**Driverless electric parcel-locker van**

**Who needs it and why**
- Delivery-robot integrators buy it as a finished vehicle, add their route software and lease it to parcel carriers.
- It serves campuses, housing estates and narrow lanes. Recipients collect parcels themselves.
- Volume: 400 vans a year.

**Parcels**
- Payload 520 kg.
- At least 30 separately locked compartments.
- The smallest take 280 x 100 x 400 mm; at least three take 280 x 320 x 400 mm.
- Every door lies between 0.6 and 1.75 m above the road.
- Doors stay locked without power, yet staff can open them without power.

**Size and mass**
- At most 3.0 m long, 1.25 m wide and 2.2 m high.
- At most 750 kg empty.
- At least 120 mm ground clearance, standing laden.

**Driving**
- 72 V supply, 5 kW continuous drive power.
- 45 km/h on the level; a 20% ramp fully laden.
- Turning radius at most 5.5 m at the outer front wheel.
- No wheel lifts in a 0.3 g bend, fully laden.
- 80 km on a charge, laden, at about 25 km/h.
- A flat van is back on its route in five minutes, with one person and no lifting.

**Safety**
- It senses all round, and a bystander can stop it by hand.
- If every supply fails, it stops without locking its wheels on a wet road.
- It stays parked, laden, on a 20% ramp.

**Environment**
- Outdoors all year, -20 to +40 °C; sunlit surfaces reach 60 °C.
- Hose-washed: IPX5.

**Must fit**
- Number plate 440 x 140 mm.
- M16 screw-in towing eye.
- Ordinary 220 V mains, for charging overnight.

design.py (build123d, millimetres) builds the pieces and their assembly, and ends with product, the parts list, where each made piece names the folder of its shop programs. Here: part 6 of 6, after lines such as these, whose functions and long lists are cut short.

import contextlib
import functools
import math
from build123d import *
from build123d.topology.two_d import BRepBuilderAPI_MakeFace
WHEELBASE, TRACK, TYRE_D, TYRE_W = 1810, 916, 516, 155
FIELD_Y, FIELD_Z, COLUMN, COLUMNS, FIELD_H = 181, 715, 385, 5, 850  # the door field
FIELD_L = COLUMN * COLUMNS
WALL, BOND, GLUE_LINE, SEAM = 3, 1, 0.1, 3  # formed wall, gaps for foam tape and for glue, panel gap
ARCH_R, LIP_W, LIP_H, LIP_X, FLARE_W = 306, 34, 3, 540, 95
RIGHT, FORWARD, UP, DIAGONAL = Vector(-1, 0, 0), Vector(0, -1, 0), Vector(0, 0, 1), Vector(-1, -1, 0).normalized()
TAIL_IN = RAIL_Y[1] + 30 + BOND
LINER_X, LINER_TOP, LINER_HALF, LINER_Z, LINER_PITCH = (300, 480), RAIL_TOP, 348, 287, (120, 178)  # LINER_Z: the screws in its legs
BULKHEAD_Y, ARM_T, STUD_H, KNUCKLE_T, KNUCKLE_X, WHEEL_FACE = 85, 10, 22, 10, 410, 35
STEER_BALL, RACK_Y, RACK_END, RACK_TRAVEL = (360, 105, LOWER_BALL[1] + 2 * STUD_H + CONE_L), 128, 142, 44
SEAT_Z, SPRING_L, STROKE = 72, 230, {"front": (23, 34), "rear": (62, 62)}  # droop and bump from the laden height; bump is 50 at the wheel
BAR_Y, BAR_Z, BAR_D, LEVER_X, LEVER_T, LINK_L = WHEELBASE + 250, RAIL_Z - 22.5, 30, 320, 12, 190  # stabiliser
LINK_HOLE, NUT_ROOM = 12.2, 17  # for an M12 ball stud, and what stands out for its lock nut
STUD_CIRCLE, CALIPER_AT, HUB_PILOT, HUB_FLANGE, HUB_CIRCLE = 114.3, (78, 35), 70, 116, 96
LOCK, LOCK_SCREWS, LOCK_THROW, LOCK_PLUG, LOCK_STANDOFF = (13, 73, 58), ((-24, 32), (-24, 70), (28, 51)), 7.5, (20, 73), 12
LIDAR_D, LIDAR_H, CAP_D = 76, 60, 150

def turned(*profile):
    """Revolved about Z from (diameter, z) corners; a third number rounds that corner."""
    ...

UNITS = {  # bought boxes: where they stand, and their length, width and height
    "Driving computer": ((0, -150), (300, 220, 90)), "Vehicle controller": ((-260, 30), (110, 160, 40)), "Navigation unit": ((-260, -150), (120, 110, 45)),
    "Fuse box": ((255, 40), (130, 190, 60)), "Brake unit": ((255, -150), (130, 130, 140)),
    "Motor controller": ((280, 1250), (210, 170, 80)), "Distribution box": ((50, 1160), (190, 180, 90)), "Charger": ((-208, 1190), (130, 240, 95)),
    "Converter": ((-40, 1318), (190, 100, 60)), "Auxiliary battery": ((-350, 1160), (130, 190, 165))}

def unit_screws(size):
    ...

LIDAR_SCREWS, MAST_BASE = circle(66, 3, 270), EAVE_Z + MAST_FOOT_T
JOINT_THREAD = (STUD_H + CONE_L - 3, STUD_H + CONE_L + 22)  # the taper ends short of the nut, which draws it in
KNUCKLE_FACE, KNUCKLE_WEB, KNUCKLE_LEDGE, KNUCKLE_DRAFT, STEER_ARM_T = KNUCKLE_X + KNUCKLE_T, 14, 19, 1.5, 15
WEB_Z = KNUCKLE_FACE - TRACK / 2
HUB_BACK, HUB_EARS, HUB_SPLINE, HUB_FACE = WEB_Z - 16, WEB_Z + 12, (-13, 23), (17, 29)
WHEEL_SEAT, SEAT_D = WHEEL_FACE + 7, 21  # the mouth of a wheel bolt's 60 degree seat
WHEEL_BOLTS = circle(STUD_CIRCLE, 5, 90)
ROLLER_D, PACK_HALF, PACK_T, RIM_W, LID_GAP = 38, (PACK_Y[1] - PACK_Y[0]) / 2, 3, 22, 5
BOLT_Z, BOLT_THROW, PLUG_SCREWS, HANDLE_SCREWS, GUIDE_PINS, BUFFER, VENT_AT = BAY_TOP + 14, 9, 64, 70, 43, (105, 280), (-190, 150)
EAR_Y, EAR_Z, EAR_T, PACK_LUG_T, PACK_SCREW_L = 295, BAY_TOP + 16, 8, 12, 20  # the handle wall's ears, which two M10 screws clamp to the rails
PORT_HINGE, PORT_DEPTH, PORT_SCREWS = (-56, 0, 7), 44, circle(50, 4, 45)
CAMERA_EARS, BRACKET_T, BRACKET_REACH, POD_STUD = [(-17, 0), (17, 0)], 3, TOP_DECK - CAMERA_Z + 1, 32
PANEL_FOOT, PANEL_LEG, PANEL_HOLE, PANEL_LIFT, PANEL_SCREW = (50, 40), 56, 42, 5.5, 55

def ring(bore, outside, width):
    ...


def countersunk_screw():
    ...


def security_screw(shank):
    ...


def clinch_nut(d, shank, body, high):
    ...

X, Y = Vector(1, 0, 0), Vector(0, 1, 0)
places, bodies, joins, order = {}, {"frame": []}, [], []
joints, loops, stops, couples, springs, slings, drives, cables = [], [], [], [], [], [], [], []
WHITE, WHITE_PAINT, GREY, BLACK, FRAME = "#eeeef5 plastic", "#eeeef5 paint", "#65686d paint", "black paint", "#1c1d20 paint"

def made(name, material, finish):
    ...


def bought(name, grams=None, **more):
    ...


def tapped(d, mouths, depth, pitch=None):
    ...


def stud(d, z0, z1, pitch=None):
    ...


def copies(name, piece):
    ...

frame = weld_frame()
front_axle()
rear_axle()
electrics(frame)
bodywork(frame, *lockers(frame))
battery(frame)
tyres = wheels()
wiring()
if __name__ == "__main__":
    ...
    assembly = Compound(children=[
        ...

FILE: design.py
        *copies("Security screw", security_screw(turned((0, -22), (1, -22), (4.8, -18), (4.8, 0), (0, 0)))),  # Security screw
        *copies("Panel screw", security_screw(turned((0, -PANEL_SCREW), (5.2, -PANEL_SCREW), (6, 0.4 - PANEL_SCREW), (6, 0), (0, 0)))),  # Panel screw
        *copies("Panel washer", ring(5.3, 18, BOND)),  # Panel washer
        *copies("Bumper spacer", ring(5.3, 18, TAIL_IN - WHEELBASE - LINER_HALF)),  # Bumper spacer
        *copies("Countersunk screw", countersunk_screw()),  # Countersunk screw
        *copies("Clinch nut", clinch_nut(6, 8.7, 11, 4)),  # Clinch nut
        *copies("Clinch nut M4", clinch_nut(4, 5.4, 7.9, 2)),  # Clinch nut M4
        *copies("Standoff", ring(3, 4.2, 8)),  # Standoff
        *copies("Lock standoff", ring(4, 7.1, LOCK_STANDOFF)),  # Lock standoff
        *copies("Lid standoff", ring(6, 8.7, PACK_T + LID_GAP)),  # Lid standoff
        *copies("Dowel", turned((0, 0), (8, 0), (8, 20), (0, 20))),  # Dowel
    ])

    product = {
        "name": "Neolix X3 autonomous parcel-locker van",
        "yearly": 400,  # vans with the locker body
        "pieces": {
            "Right nose side": made("Right nose side", "ASA", WHITE),
            "Left nose side": made("Left nose side", "ASA", WHITE),
            "Nose header": made("Nose header", "ASA", WHITE),
            "Front bumper": made("Front bumper", "ASA", WHITE),
            "Right side panel": made("Right side panel", "ASA", WHITE),
            "Left side panel": made("Left side panel", "ASA", WHITE),
            "Battery hatch": made("Battery hatch", "ASA", WHITE),
            "Service hatch": made("Service hatch", "ASA", WHITE),
            "Brim": made("Brim", "ASA", WHITE),
            "Roof": made("Roof", "ASA", WHITE),
            "Rear panel": made("Rear panel", "ASA", WHITE),
            "Rear bumper": made("Rear bumper", "ASA", WHITE),
            "Front panel": made("Front panel", "PC", "#1f2e40 plastic"),
            "Bumper insert": made("Bumper insert", "ASA", "#4d5359 plastic"),
            "Tow cap": made("Tow cap", "ASA", "#4d5359 plastic"),
            "Camera band": made("Camera band", "ASA", "#34383c plastic"),
            "Right band cheek": made("Right band cheek", "ASA", "#34383c plastic"),
            "Left band cheek": made("Left band cheek", "ASA", "#34383c plastic"),
            "Mast cone": made("Mast cone", "ASA", WHITE),
            "Mast hood": made("Mast hood", "ASA", "#65686d plastic"),
            "Lamp bezel": made("Lamp bezel", "ASA", "black plastic"),
            "Mast collar": made("Mast collar", "ASA", "#3c4046 plastic"),
            "Lidar cap": made("Lidar cap", "ASA", "#d4d7db plastic"),
            "Camera bar": made("Camera bar", "aluminium 6061-T6", "#9a9ea4 paint"),
            "Belt strip": made("Belt strip", "aluminium 5052-H32", GREY),
            "Belt cap": made("Belt cap", "aluminium 5052-H32", GREY),
            "Rear belt strip": made("Rear belt strip", "aluminium 5052-H32", GREY),
            "Rear eave strip": made("Rear eave strip", "aluminium 5052-H32", GREY),
            "Number plate": made("Number plate", "aluminium 5052-H32", "white paint"),
            "Badge": made("Badge", "aluminium 5052-H32", "#10151c paint"),
            "Wheel liner": made("Wheel liner", "PP", "black plastic"),
            "Rail": made("Rail", "structural steel S355", FRAME),
            "Front tie": made("Front tie", "mild steel S235", FRAME),
            "Bearer": made("Bearer", "mild steel S235", FRAME),
            "Sill": made("Sill", "mild steel S235", FRAME),
            "Nose strut": made("Nose strut", "mild steel S235", FRAME),
            "Brim bearer": made("Brim bearer", "mild steel S235", FRAME),
            "Mast bearer": made("Mast bearer", "mild steel S235", FRAME),
            "Strut tie": made("Strut tie", "mild steel S235", FRAME),
            "Deck beam": made("Deck beam", "mild steel S235", FRAME),
            "Tail post": made("Tail post", "mild steel S235", FRAME),
            "Bumper beam": made("Bumper beam", "mild steel S235", FRAME),
            "Bumper arm": made("Bumper arm", "mild steel S235", FRAME),
            "Hanger": made("Hanger", "mild steel S235", FRAME),
            "Pivot bar": made("Pivot bar", "mild steel S235", FRAME),
            "Rod post": made("Rod post", "mild steel S235", FRAME),
            "Rod brace": made("Rod brace", "mild steel S235", FRAME),
            "Tail outrigger": made("Tail outrigger", "mild steel S235", FRAME),
            "Tail tie": made("Tail tie", "mild steel S235", FRAME),
            "Waist rail": made("Waist rail", "mild steel S235", FRAME),
            "Hatch rail": made("Hatch rail", "mild steel S235", FRAME),
            "Liner bar": made("Liner bar", "mild steel S235", FRAME),
            "Liner hanger": made("Liner hanger", "mild steel S235", FRAME),
            "Liner stay": made("Liner stay", "mild steel S235", FRAME),
            "Waist hanger": made("Waist hanger", "mild steel S235", FRAME),
            "Lock plate": made("Lock plate", "mild steel S235", FRAME),
            "Liner bracket": made("Liner bracket", "mild steel S235", FRAME),
            "Stabiliser tube": made("Stabiliser tube", "mild steel S235", FRAME),
            "Battery clamp": made("Battery clamp", "mild steel S235", FRAME),
            "Hinge bar": made("Hinge bar", "mild steel S235", FRAME),
            "Battery rail": made("Battery rail", "mild steel S235", FRAME),
            "Bulkhead": made("Bulkhead", "structural steel S355", FRAME),
            "Bulkhead web": made("Bulkhead web", "mild steel S235", FRAME),
            "Bulkhead floor": made("Bulkhead floor", "mild steel S235", FRAME),
            "Tow plate": made("Tow plate", "mild steel S235", FRAME),
            "Tow socket": made("Tow socket", "structural steel S355", FRAME),
            "Lashing eye": made("Lashing eye", "mild steel S235", FRAME),
            "Inlet bracket": made("Inlet bracket", "mild steel S235", FRAME),
            "Pivot plate": made("Pivot plate", "mild steel S235", FRAME),
            "Pivot boss": made("Pivot boss", "structural steel S355", FRAME),
            "Front upper lug": made("Front upper lug", "mild steel S235", FRAME),
            "Rear upper lug": made("Rear upper lug", "mild steel S235", FRAME),
            "Lower lug": made("Lower lug", "mild steel S235", FRAME),
            "Nose floor": made("Nose floor", "mild steel S235", FRAME),
            "Power tray": made("Power tray", "mild steel S235", FRAME),
            "Socket plate": made("Socket plate", "mild steel S235", FRAME),
            "Bolt lug": made("Bolt lug", "mild steel S235", FRAME),
            "Pack lug": made("Pack lug", "mild steel S235", FRAME),
            "Guide lug": made("Guide lug", "mild steel S235", FRAME),
            "Board plate": made("Board plate", "mild steel S235", FRAME),
            "Release plate": made("Release plate", "mild steel S235", FRAME),
            "Sensor deck": made("Sensor deck", "mild steel S235", FRAME),
            "Mast tube": made("Mast tube", "mild steel S235", FRAME),
            "Mast foot": made("Mast foot", "mild steel S235", FRAME),
            "Camera bracket": made("Camera bracket", "mild steel S235", FRAME),
            "Pod bracket": made("Pod bracket", "mild steel S235", FRAME),
            "Panel hook": made("Panel hook", "mild steel S235", FRAME),
            "Panel spacer": made("Panel spacer", "mild steel S235", FRAME),
            "Lidar plate": made("Lidar plate", "mild steel S235", FRAME),
            "Nose post": made("Nose post", "mild steel S235", GREY),
            "Cant rail": made("Cant rail", "mild steel S235", GREY),
            "Deck": made("Deck", "aluminium 5052-H32", "aluminium"),
            "Battery case": made("Battery case", "aluminium 5052-H32", "aluminium"),
            "Plug wall": made("Plug wall", "aluminium 5052-H32", "aluminium"),
            "Handle wall": made("Handle wall", "aluminium 5052-H32", "aluminium"),
            "Battery rim": made("Battery rim", "aluminium 5052-H32", "aluminium"),
            "Battery lid": made("Battery lid", "aluminium 5052-H32", "aluminium"),
            "Lap plate": made("Lap plate", "aluminium 5052-H32", "aluminium"),
            "Upper panel bracket": made("Upper panel bracket", "steel DC01", FRAME),
            "Lower panel bracket": made("Lower panel bracket", "steel DC01", FRAME),
            "Skin bracket": made("Skin bracket", "steel DC01", FRAME),
            "Long skin bracket": made("Long skin bracket", "steel DC01", FRAME),
            "Bumper bracket": made("Bumper bracket", "steel DC01", FRAME),
            "Lower arm": made("Lower arm", "structural steel S355", FRAME),
            "Right knuckle": made("Right knuckle", "ductile iron", FRAME),
            "Left knuckle": made("Left knuckle", "ductile iron", FRAME),
            "Axle tube": made("Axle tube", "structural steel S355", FRAME),
            "Left axle pad": made("Left axle pad", "structural steel S355", FRAME),
            "Right axle pad": made("Right axle pad", "structural steel S355", FRAME),
            "Trailing arm": made("Trailing arm", "structural steel S355", FRAME),
            "Link lug": made("Link lug", "structural steel S355", FRAME),
            "Stabiliser lever": made("Stabiliser lever", "structural steel S355", FRAME),
            "Pivot sleeve": made("Pivot sleeve", "structural steel S355", "blackened steel"),
            "Hinge lug": made("Hinge lug", "mild steel S235", WHITE_PAINT),
            "Pivot tube": made("Pivot tube", "mild steel S235", FRAME),
            "Upper arm": made("Upper arm", "mild steel S235", FRAME),
            "Axle flange": made("Axle flange", "mild steel S235", FRAME),
            "Bearing housing": made("Bearing housing", "mild steel S235", FRAME),
            "Crush sleeve": made("Crush sleeve", "mild steel S235", FRAME),
            "Nose plate": made("Nose plate", "mild steel S235", FRAME),
            "Caliper plate": made("Caliper plate", "mild steel S235", FRAME),
            "Lateral rod": made("Lateral rod", "mild steel S235", FRAME),
            "Half shaft": made("Half shaft", "alloy steel 42CrMo4", "blackened steel"),
            "Torsion bar": made("Torsion bar", "alloy steel 42CrMo4", "blackened steel"),
            "Front spring": made("Front spring", "spring steel", "#b3261e paint"),
            "Rear spring": made("Rear spring", "spring steel", "#b3261e paint"),
            "Left gear case": made("Left gear case", "aluminium A356", "aluminium"),
            "Right gear case": made("Right gear case", "aluminium A356", "aluminium"),
            "Final wheel": made("Final wheel", "case-hardening steel 16MnCr5", "steel"),
            "Countershaft": made("Countershaft", "case-hardening steel 16MnCr5", "steel"),
            "First wheel": made("First wheel", "case-hardening steel 16MnCr5", "steel"),
            "Motor pinion": made("Motor pinion", "case-hardening steel 16MnCr5", "steel"),
            "Small door": made("Small door", "steel DC01", WHITE_PAINT),
            "Medium door": made("Medium door", "steel DC01", WHITE_PAINT),
            "Tall door": made("Tall door", "steel DC01", WHITE_PAINT),
            "Catch": made("Catch", "steel DC01", WHITE_PAINT),
            "Door eye": made("Door eye", "steel DC01", WHITE_PAINT),
            "Door doubler": made("Door doubler", "steel DC01", WHITE_PAINT),
            "Stay lug": made("Stay lug", "steel DC01", WHITE_PAINT),
            "Shelf": made("Shelf", "steel DC01", WHITE_PAINT),
            "Partition": made("Partition", "steel DC01", WHITE_PAINT),
            "Right back wall": made("Right back wall", "steel DC01", WHITE_PAINT),
            "Left back wall": made("Left back wall", "steel DC01", WHITE_PAINT),
            "Shear angle": made("Shear angle", "steel DC01", WHITE_PAINT),
            "Right door frame": made("Right door frame", "steel DC01", WHITE_PAINT),
            "Left door frame": made("Left door frame", "steel DC01", WHITE_PAINT),
            "Lid seal": made("Lid seal", "foam", "#8d9096 plastic"),
            "Lock board": made("Lock board", "FR4", "green plastic"),
            "Steel wheel": bought("steel wheel 13 x 4.5J, 5 x 114.3, ET35, mounted with tyre 155/60 R13", 5600, finish="#0b0b0d paint", material="steel"),
            "Tyre": bought("steel wheel 13 x 4.5J, 5 x 114.3, ET35, mounted with tyre 155/60 R13", 5400, finish="black rubber", material="rubber"),
            "Brake disc": bought("brake disc 220 x 10, 5 x 114.3", 2900, finish="steel", material="cast iron"),
            "Brake caliper": bought("floating brake caliper with pads, wheel-speed sensor and parking lever", 2100, finish=FRAME, threads=tapped(10, [(x, CALIPER_AT[0], WEB_Z) for x in (-CALIPER_AT[1], CALIPER_AT[1])], UP * 20)),
            "Hub cap": bought("hub dust cap 52", 35, finish=BLACK, material="steel"),
            "Hub bearing": bought("bolt-on wheel hub bearing unit, sealed double row, C0 45 kN, 5 x 114.3, spline 28 x 1", 1400, finish="steel", material="steel"),
            "Hub": bought("bolt-on wheel hub bearing unit, sealed double row, C0 45 kN, 5 x 114.3, spline 28 x 1", 1950, finish="blackened steel", material="steel", threads=tapped(12, [(x, y, HUB_FACE[1]) for x, y in WHEEL_BOLTS], UP * (HUB_FACE[0] - HUB_FACE[1]), 1.5)),
            "Pivot bush": bought("bonded rubber suspension bush 12 x 30 x 42", 45, finish="blackened steel", material="steel"),
            "Pivot bush core": bought("bonded rubber suspension bush 12 x 30 x 42", 70, finish="zinc steel", material="steel"),
            "Stabiliser bush": bought("flanged bush 30 x 38 x 24", 85, finish="bronze", material="sintered bronze"),
            "Drop link": bought("stabiliser link 190 with two ball joints, M12 studs", 480, finish="blackened steel", material="steel"),
            "Drop link stud": bought("stabiliser link 190 with two ball joints, M12 studs", 118, finish="steel", material="steel", threads=stud(12, STUD_H + 6, STUD_H + LEVER_T + NUT_ROOM)),
            "Oil plug": bought("screw plug M10 with sealing ring", 9, finish="zinc steel", material="steel", threads=stud(10, 0, -10)),
            "Breather": bought("gearbox breather M10", 22, finish="brass", material="brass", threads=stud(10, 0, -10)),
            "Key": bought("parallel key DIN 6885 A 8 x 7 x 20", 8, finish="steel", material="steel"),
            "Ball joint housing": bought("sealed suspension ball joint, flange type, ball 30, taper 1:8, M16 stud", 340, finish="blackened steel", material="steel"),
            "Ball joint stud": bought("sealed suspension ball joint, flange type, ball 30, taper 1:8, M16 stud", 200, finish="steel", material="steel", threads=stud(16, *JOINT_THREAD)),
            "Tie rod": bought("adjustable tie rod with lock nuts and two ball joints, M12 studs", 560, finish="blackened steel", material="steel"),
            "Tie rod stud": bought("adjustable tie rod with lock nuts and two ball joints, M12 studs", 120, finish="steel", material="steel", threads=stud(12, STUD_H + 6, STUD_H + STEER_ARM_T + NUT_ROOM)),
            "Steering rack housing": bought("electric steering rack actuator, motor 12 V 400 W, worm 18:1, absolute angle sensor, CAN", 6200, finish="aluminium", threads=tapped(10, [(x, BULKHEAD_Y + 5 - RACK_Y, 0) for x in (-55, 55)], Y * 22)),
            "Steering rack bar": bought("electric steering rack actuator, motor 12 V 400 W, worm 18:1, absolute angle sensor, CAN", 850, finish="steel", material="steel"),
            "Spring seat": bought("spring seat ring nut M42 x 1.5", 90, finish="aluminium", threads=tapped(42, [(0, 0, SEAT_Z - 12)], UP * 18)),
            "Front damper body": bought("coil-over damper, 343 between eyes, 57 stroke, spherical eyes 12", 1200, finish=BLACK, material="steel", threads=stud(42, 38, 120)),
            "Front damper rod": bought("coil-over damper, 343 between eyes, 57 stroke, spherical eyes 12", 650, finish="chrome", material="steel"),
            "Front damper ball": bought("coil-over damper, 343 between eyes, 57 stroke, spherical eyes 12", 45, finish="steel", material="steel"),
            "Rear damper body": bought("coil-over damper, 343 between eyes, 124 stroke, spherical eyes 12", 1200, finish=BLACK, material="steel", threads=stud(42, 38, 120)),
            "Rear damper rod": bought("coil-over damper, 343 between eyes, 124 stroke, spherical eyes 12", 650, finish="chrome", material="steel"),
            "Rear damper ball": bought("coil-over damper, 343 between eyes, 124 stroke, spherical eyes 12", 45, finish="steel", material="steel"),
            "Rod end": bought("rod end M12, bore 12", 90, finish="zinc steel", material="steel", threads=stud(12, 20, 62)),
            "Rod end ball": bought("rod end M12, bore 12", 45, finish="steel", material="steel"),
            "Shaft seal": bought("shaft seal 32 x 52 x 7 NBR", 17, finish="black rubber", material="rubber NBR"),
            "Differential shim": bought("shim DIN 988 63 x 80 x 0.5", 7, finish="steel", material="steel"),
            "Countershaft shim": bought("shim DIN 988 37 x 47 x 0.3", 1.5, finish="steel", material="steel"),
            "Differential carrier": bought("bevel differential gearbox, splines 28 x 1", 2600, finish="steel", material="steel"),
            "Left side gear": bought("bevel differential gearbox, splines 28 x 1", 560, finish="steel", material="steel"),
            "Right side gear": bought("bevel differential gearbox, splines 28 x 1", 280, finish="steel", material="steel"),
            "Motor stator": bought("permanent-magnet motor 72 V 5 kW, 85 N m peak, with resolver, thermistor and spring-applied brake 32 N m 12 V 40 W with hand release", 18000, finish="aluminium"),
            "Motor rotor": bought("permanent-magnet motor 72 V 5 kW, 85 N m peak, with resolver, thermistor and spring-applied brake 32 N m 12 V 40 W with hand release", 6900, finish="steel", material="steel"),
            "Inner ring NJ 204": bought("cylindrical roller bearing NJ 204, 20 x 47 x 14", 35, finish="steel", material="steel"),
            "Outer ring NJ 204": bought("cylindrical roller bearing NJ 204, 20 x 47 x 14", 75, finish="steel", material="steel"),
            "Inner ring 6010": bought("ball bearing 6010-2RS, 50 x 80 x 16", 90, finish="steel", material="steel"),
            "Outer ring 6010": bought("ball bearing 6010-2RS, 50 x 80 x 16", 170, finish="steel", material="steel"),
            "Driving computer": bought("driving computer 12 V 150 W, 12 camera inputs, Ethernet, CAN, IP67", 5500, finish="aluminium", threads=tapped(6, [(x, y, 0) for x, y in unit_screws(UNITS["Driving computer"][1])], UP * 14)),
            "Vehicle controller": bought("vehicle controller 12 V with CAN, stop input and remote-control receiver, IP67", 700, finish="aluminium", threads=tapped(6, [(x, y, 0) for x, y in unit_screws(UNITS["Vehicle controller"][1])], UP * 14)),
            "Navigation unit": bought("GNSS, inertial and 5G unit 12 V 8 W, IP67", 600, finish=BLACK, threads=tapped(6, [(x, y, 0) for x, y in unit_screws(UNITS["Navigation unit"][1])], UP * 14)),
            "Fuse box": bought("fuse box 12 V, 8 ways, with main relay and low-voltage cut-off, IP67", 800, finish="black plastic", threads=tapped(6, [(x, y, 0) for x, y in unit_screws(UNITS["Fuse box"][1])], UP * 14)),
            "Brake unit": bought("electro-hydraulic brake and parking actuator 12 V 300 W, two circuits with ABS, two supplies, stop input and an output for a spring brake", 4800, finish="aluminium", threads=tapped(6, [(x, y, 0) for x, y in unit_screws(UNITS["Brake unit"][1])], UP * 14)),
            "Motor controller": bought("motor controller 72 V, 300 A peak, CAN, IP67", 3200, finish="aluminium", threads=tapped(6, [(x, y, 0) for x, y in unit_screws(UNITS["Motor controller"][1])], UP * 14)),
            "Distribution box": bought("distribution box 72 V with 300 A contactor, pre-charge relay and fuses, IP67", 2800, finish="black plastic", threads=tapped(6, [(x, y, 0) for x, y in unit_screws(UNITS["Distribution box"][1])], UP * 14)),
            "Charger": bought("on-board charger 220 V to 72 V, 2 kW, IP67", 4200, finish="aluminium", threads=tapped(6, [(x, y, 0) for x, y in unit_screws(UNITS["Charger"][1])], UP * 14)),
            "Converter": bought("DC/DC converter 72 V to 13.8 V, 1 kW, IP67", 1700, finish="aluminium", threads=tapped(6, [(x, y, 0) for x, y in unit_screws(UNITS["Converter"][1])], UP * 14)),
            "Auxiliary battery": bought("AGM battery 12 V 33 Ah with terminal fuses of 100 A and 40 A", 10500, finish="black plastic"),
            "Clamp screw": bought("socket cap screw M6x180", 40, finish="zinc steel", material="steel", threads=stud(6, -156, -180)),
            "Earth stud": bought("earth weld stud M6 with two nuts and serrated washers", 14, finish="brass", material="steel"),
            "Sealing cap": bought("aluminium blanking cap 16 x 10", 3, finish="aluminium"),
            "Battery module": bought("lithium NMC module 5S, 18.5 V 128 Ah, with thermistors", 16500, finish="#2f66b0 plastic"),
            "Battery manager": bought("battery management and protection unit 20S 300 A with contactor and fuse", 1400, finish="black plastic"),
            "Battery plug": bought("blind-mate battery plug 72 V 300 A with CAN pins, guide bushes and flange gasket, IP67", 380, finish="#e8731a plastic", threads=tapped(6, [(-PLUG_SCREWS, 0, 0), (PLUG_SCREWS, 0, 0)], UP * 11)),
            "Battery socket": bought("blind-mate battery socket 72 V 300 A with CAN pins and guide pins, floats 3 mm each way, IP67", 450, finish="#e8731a plastic", threads=tapped(6, [(-PLUG_SCREWS, 0, 0), (PLUG_SCREWS, 0, 0)], UP * 11)),
            "Battery handle": bought("bow handle 140, M6", 110, finish=BLACK, threads=tapped(6, [(-HANDLE_SCREWS, 0, 0), (HANDLE_SCREWS, 0, 0)], UP * 13)),
            "Battery buffer": bought("rubber buffer 30 x 43, M6 inside", 45, finish="black rubber", material="rubber NR", threads=tapped(6, [(0, 0, 0)], UP * 11)),
            "Battery vent": bought("battery vent M22 x 1.5 with membrane, burst disc and O-ring, IP67", 14, finish="black plastic", threads=stud(22, 0, -16)),
            "Vent nut": bought("ring nut M22 x 1.5 for the vent", 3, finish="black plastic", threads=tapped(22, [(0, 0, 0)], UP * 6)),
            "Track roller": bought("track roller 38 with side pad and M10 stud", 165, finish="steel", material="steel", threads=stud(10, 0, -14)),
            "Guide pin": bought("tapered locating pin 16 with hexagon collar and M10 stud", 62, finish="steel", material="steel", threads=stud(10, 0, -14)),
            "Battery bolt body": bought("self-returning indexing plunger M16, pin 10, with position sensor", 40, finish="blackened steel", material="steel", threads=stud(16, 0, 14)),
            "Battery bolt": bought("self-returning indexing plunger M16, pin 10, with position sensor", 50, finish="stainless steel", material="steel"),
            "Hatch hinge base": bought("concealed torque hinge 2 N m", 60, finish="stainless steel", material="stainless steel 304"),
            "Hatch hinge leaf": bought("concealed torque hinge 2 N m", 70, finish="stainless steel", material="stainless steel 304"),
            "Lock case": bought("solenoid locker lock actuator 12 V 2 A, 73 x 58 x 13, with ejector, door switch, XH socket and a release lever for a pull cable", 135, finish="zinc steel", material="steel"),
            "Lock bolt": bought("solenoid locker lock actuator 12 V 2 A, 73 x 58 x 13, with ejector, door switch, XH socket and a release lever for a pull cable", 5, finish="steel", material="steel"),
            "Small gasket": bought("self-adhesive hollow EPDM door seal 9 x 23, 1.0 m, ends bonded", 70, finish="#8d9096 plastic", material="rubber EPDM"),
            "Medium gasket": bought("self-adhesive hollow EPDM door seal 9 x 23, 1.2 m, ends bonded", 85, finish="#8d9096 plastic", material="rubber EPDM"),
            "Tall gasket": bought("self-adhesive hollow EPDM door seal 9 x 23, 1.5 m, ends bonded", 105, finish="#8d9096 plastic", material="rubber EPDM"),
            "Door stay": bought("braided polyester cord lanyard 2 x 265 with two loops", 2, finish="black plastic", material="cord"),
            "Trunking": bought("self-adhesive PVC cable trunking 25 x 25 with snap-on lid, 400 long", 55, finish="white plastic", material="PVC"),
            "Release knob": bought("release pull cable, 3 mm sheath, with a knob and a push-in sleeve for an 8 mm hole", 6, finish="red plastic", material="PA6"),
            "Hinge pin": bought("centre-grooved pin DIN 1475 5 x 12, A2", 1.8, finish="stainless steel", material="stainless steel 304"),
            "Camera": bought("automotive camera 2 MP, GMSL, 12 V over coax, IP69K", 50, finish="#16181b plastic"),
            "Surround camera": bought("fisheye surround camera 2 MP, 195 degrees, GMSL, 12 V over coax, M16 stud, IP69K", 60, finish="#25272b plastic", threads=stud(16, 0, -POD_STUD)),
            "Lidar": bought("lidar 360 degrees, 12 V 12 W, Ethernet", 480, finish="#1d2733 plastic", threads=tapped(4, [(x, y, 0) for x, y in LIDAR_SCREWS], UP * 11) + tapped(5, [(0, 0, LIDAR_H)], UP * -10)),
            "Speaker": bought("warning speaker 12 V 10 W", 220, finish="black plastic"),
            "Antenna": bought("GNSS and 5G puck antenna, M16 stud, IP67", 120, finish="black plastic", threads=stud(16, 0, -14)),
            "Headlamp": bought("LED headlamp 12 V 20 W with light ring", 550, finish="#3a4757 plastic"),
            "Light ring": bought("LED headlamp 12 V 20 W with light ring", 30, finish="white plastic"),
            "Lamp barrel": bought("LED headlamp 12 V 20 W with light ring", 70, finish="#9a9ea4 plastic"),
            "Amber marker": bought("amber LED marker lamp 12 V 0.5 W", 12, finish="#e59a10 plastic"),
            "Front side lens": bought("LED side lamp 12 V 1 W", 15, finish="#b4c6d8 plastic"),
            "Side lamp": bought("LED side lamp 12 V 1 W with bezel", 30, finish="#65686d plastic"),
            "Side lamp lens": bought("LED side lamp 12 V 1 W with bezel", 5, finish="#b4c6d8 plastic"),
            "Eave lamp": bought("LED locker lamp 12 V 1 W", 18, finish="#25272b plastic"),
            "Tail lamp": bought("LED tail, stop and turn lamp 12 V 5 W", 210, finish="#b3261e plastic"),
            "Stop button": bought("emergency stop button 22 mm, three NC contacts", 70, finish="red plastic", threads=stud(22, 0, -14)),
            "Button nut": bought("ring nut M22 x 1.5", 4, finish="black plastic", threads=tapped(22, [(0, 0, 0)], UP * 6)),
            "Tape pad": bought("acrylic foam tape 1.5 x 10 x 36", 0.4, finish="#55585c plastic", material="foam"),
            "Tape strip": bought("acrylic foam tape 1.5 x 10 x 220", 2.4, finish="#55585c plastic", material="foam"),
            "Panel bead": bought("polyurethane adhesive sealant, pad under a bracket", 7, finish="#55585c plastic", material="rubber"),
            "Bracket pad": bought("polyurethane adhesive sealant, pad under a skin bracket", 3, finish="#55585c plastic", material="rubber"),
            "Brim bead": bought("polyurethane adhesive sealant, bead under the brim", 10, finish="#55585c plastic", material="rubber"),
            "Right hatch bead": bought("polyurethane adhesive sealant, bead behind a hatch", 90, finish="#55585c plastic", material="rubber"),
            "Left hatch bead": bought("polyurethane adhesive sealant, bead behind a hatch", 90, finish="#55585c plastic", material="rubber"),
            "Roof seal": bought("polyurethane adhesive sealant, bead in the roof seam", 30, finish=WHITE, material="rubber"),
            "Mast seal": bought("polyurethane adhesive sealant, bead under the mast", 10, finish=WHITE, material="rubber"),
            "Panel seal": bought("self-adhesive EPDM foam tape 1.5 x 9, 3 m", 7, finish="#55585c plastic", material="foam"),
            "Eave seal": bought("polyurethane adhesive sealant, bead under the roof's edge", 340, finish="#55585c plastic", material="rubber"),
            "Lidar seal": bought("V-ring seal for a 76 mm shaft", 6, finish="black rubber", material="rubber EPDM"),
            "Loom grommet": bought("cable grommet for a 64 mm hole", 6, finish="black rubber", material="rubber EPDM"),
            "Mast grommet": bought("cable sleeve grommet 34 x 16", 8, finish="black rubber", material="rubber EPDM"),
            "Vent fan": bought("filter fan 12 V 3 W with finger guard", 160, finish="black plastic"),
            "Charge inlet": bought("charge inlet 220 V 16 A with detent flap, IP55", 260, finish="#65686d plastic", threads=tapped(6, [(x, y, -PORT_DEPTH) for x, y in PORT_SCREWS], UP * 11)),
            "Charge flap": bought("charge inlet 220 V 16 A with detent flap, IP55", 60, finish="#65686d plastic"),
            "Inlet seal": bought("polyurethane adhesive sealant, bead under the inlet", 10, finish="#55585c plastic", material="rubber"),
            "Screw M4x12": bought("ISO4762 M4x12"),
            "Screw M6x12": bought("ISO4762 M6x12"),
            "Screw M8x16": bought("ISO4762 M8x16"),
            "Screw M8x25": bought("ISO4762 M8x25"),
            "Screw M10x25": bought("ISO4762 M10x25"),
            "Screw M10x35": bought("ISO4762 M10x35"),
            "Screw M3x6": bought("ISO7045 M3x6"),
            "Screw M3x8": bought("ISO7045 M3x8"),
            "Bolt M8x25": bought("ISO4017 M8x25"),
            "Bolt M10x70": bought("ISO4017 M10x70"),
            "Eye bolt": bought("ISO4017 M12x55"),
            "Wheel bolt": bought("wheel bolt M12 x 1.5, 60 degree cone, 10.9", 55, finish="blackened steel", material="steel", threads=stud(12, -7, HUB_FACE[0] - WHEEL_SEAT - 1, 1.5)),
            "Pivot bolt": bought("hexagon bolt ISO 4014 M12x200", 190, finish="zinc steel", material="steel", threads=stud(12, -164, -200)),
            "Lock nut M12": bought("ISO7040 M12"),
            "Lock nut M16": bought("ISO7040 M16"),
            "Thin nut M12": bought("ISO4035 M12"),
            "Thin nut M16": bought("ISO4035 M16"),
            "Sealing nut": bought("sealing nut M10 with a polyamide ring", 11, finish="zinc steel", material="steel", threads=tapped(10, [(0, 0, 0)], UP * 8.4)),
            "Sealing screw": bought("sealing cap screw M6x12 with an O-ring under its head, A2", 5.5, finish="stainless steel", material="stainless steel 304", threads=stud(6, 0, -12)),
            "Handle screw": bought("sealing cap screw M6x16 with an O-ring under its head, A2", 6.3, finish="stainless steel", material="stainless steel 304", threads=stud(6, 0, -16)),
            "Pack screw": bought("serrated flange screw DIN 6921 M10x20, 10.9", 28, finish="zinc steel", material="steel", threads=stud(10, 0, -PACK_SCREW_L)),
            "Bank screw": bought("socket cap screw M6x12 with a captive washer 18 x 1.6", 8, finish="zinc steel", material="steel", threads=stud(6, 0, -10.4)),
            "Hub washer": bought("heavy washer DIN 7349 M16", 48, finish="zinc steel", material="steel"),
            "Grommet": bought("cable grommet for a 9 mm hole", 0.4, finish="black rubber", material="rubber EPDM"),
            "Slit grommet": bought("slit cable grommet for a 16 mm hole", 1.1, finish="black rubber", material="rubber EPDM"),
            "Tow plug": bought("rubber thread plug M16 with a 5 mm bore", 3.5, finish="black rubber", material="rubber EPDM"),
            "Sill bush": bought("cable sleeve grommet 9 x 30", 2.3, finish="black rubber", material="rubber EPDM"),
            "Lock screw": bought("ISO7380 M4x20"),
            "Tapping screw": bought("TAPPING 4.8x13"),
            "Bracket screw": bought("tapping screw 4.8 x 13 with a captive nylon-faced washer 16", 4.5, finish="zinc steel", material="steel", threads=stud(4.8, 0, -11.5, -1.6)),
            "Security screw": bought("pin-Torx tapping screw 4.8 x 22, A2", 3.6, finish="stainless steel", material="stainless steel 304", threads=stud(4.8, 0, -22, -1.6)),
            "Panel screw": bought("pin-Torx button screw M6 x 55, A2", 13, finish="stainless steel", material="stainless steel 304", threads=stud(6, -20, -PANEL_SCREW)),
            "Panel washer": bought("self-adhesive nylon washer 5.3 x 18 x 1", 0.3, finish="black plastic", material="PA6"),
            "Bumper spacer": bought("self-adhesive nylon spacer 5.3 x 18 x 9", 2.4, finish="black plastic", material="PA6"),
            "Countersunk screw": bought("ISO10642 M5x16"),
            "Clinch nut": bought("CLINCH M6"),
            "Clinch nut M4": bought("CLINCH M4"),
            "Standoff": bought("STANDOFF M3x8"),
            "Lock standoff": bought("STANDOFF M4x12"),
            "Lid standoff": bought("STANDOFF M6x8"),
            "Dowel": bought("ISO2338 8x20"),
        },
        "bodies": bodies, "joins": joins, "joints": joints, "loops": loops, "stops": stops, "couples": couples, "springs": springs, "slings": slings, "drives": drives, "order": order,
        # 72 V rail: pack 20S, 9.4 kWh, 300 A peak > manager (fuse, contactor; one lead of cell taps and thermistors from each module) > plug and socket > distribution box (main contactor, pre-charge, fuses)
        #   > motor controller (2 x 25 mm2) > motor (3 x 25 mm2; resolver and thermistor in one lead); > converter (15 A); < charger (25 A) < inlet (220 V, 10 A; its earth goes on from the charger to the stud on the frame).
        #   The main contactor stays open until the sensor in the battery bolt reports its pin home and the pack's manager answers.
        # 12 V rail: converter (13.8 V, 72 A) and auxiliary battery (100 A fuse) > fuse box (main relay, low-voltage cut-off) > steering rack (own driver, 60 A peak); > brake unit (own driver, 40 A peak, parks the rear calipers
        #   by two cables, reads the four wheel-speed sensors; a second 40 A feed comes straight from the auxiliary battery); > driving computer (13 A; feeds 12 cameras over coax, the lidar and the navigation unit,
        #   which has two antennas on coax); > vehicle controller (20 A), whose fused outputs feed lamps, fans, speaker and both lock boards.
        # Lock boards: 12 V, 3 A each, RS-485 from the vehicle controller; a resettable fuse, a MOSFET and a door-switch input for each lock (2 A, one at a time), one output for the eave lamps, whose leads are spliced into one plug;
        # CAN: vehicle controller to computer, steering rack, brake unit, motor controller, distribution box and from there to the charger and, through the socket, the pack's manager.
        # Motor's brake: its coil (3.3 A) hangs on the brake unit, which keeps it released from either supply until the wheel-speed sensors read less than 3 km/h. If the coil's lead or both supplies fail at speed,
        #   its 1,260 N on the road stop the van without locking the rear wheels, which bear 1,440 N when it is empty and the road is wet. The parking cables hold it on a grade.
        # Stop button: one contact lies in the coil of the main contactor and cuts the drive, the second makes the brake unit stop the van on all four discs, and the third tells the vehicle controller.
        "cables": cables,
        "rolls": {"along": (0, -1, 0), "wheels": tyres, "driven_by": "rear right wheel"},
        "tools": [{"on": "Deck-1", "at": (0, FIELD_Y + FIELD_L / 2, FIELD_Z + FIELD_H / 2), "payload_kg": 520}],  # the middle of the parcels, which lie on the shelves
        "carries": [{"on": frame["floors"], "newtons": 5100}],
        "spec": {"size": (2 * LIP_X, 2690, None), "grams": 580000, "volts": 72, "watts": 5000, "ip": 45},
        "show": [
            {"move": {"rear right wheel": 360, "steering": 40}, "seconds": 1.5},
            {"move": {"rear right wheel": 720, "steering": -40}, "seconds": 1.5},
            {"move": {"rear right wheel": 900, "steering": 0}, "seconds": 1},
            {"move": {f"right lock {k}": LOCK_THROW for k in (8, 14, 21)}, "seconds": 0.3},
            {"move": {f"right door {k}": 95 for k in (8, 14, 21)}, "seconds": 1.2},
            {"move": {f"right door {k}": 0 for k in (8, 14, 21)}, "seconds": 1},
            {"move": {f"right lock {k}": 0 for k in (8, 14, 21)}, "seconds": 0.3}],
    }
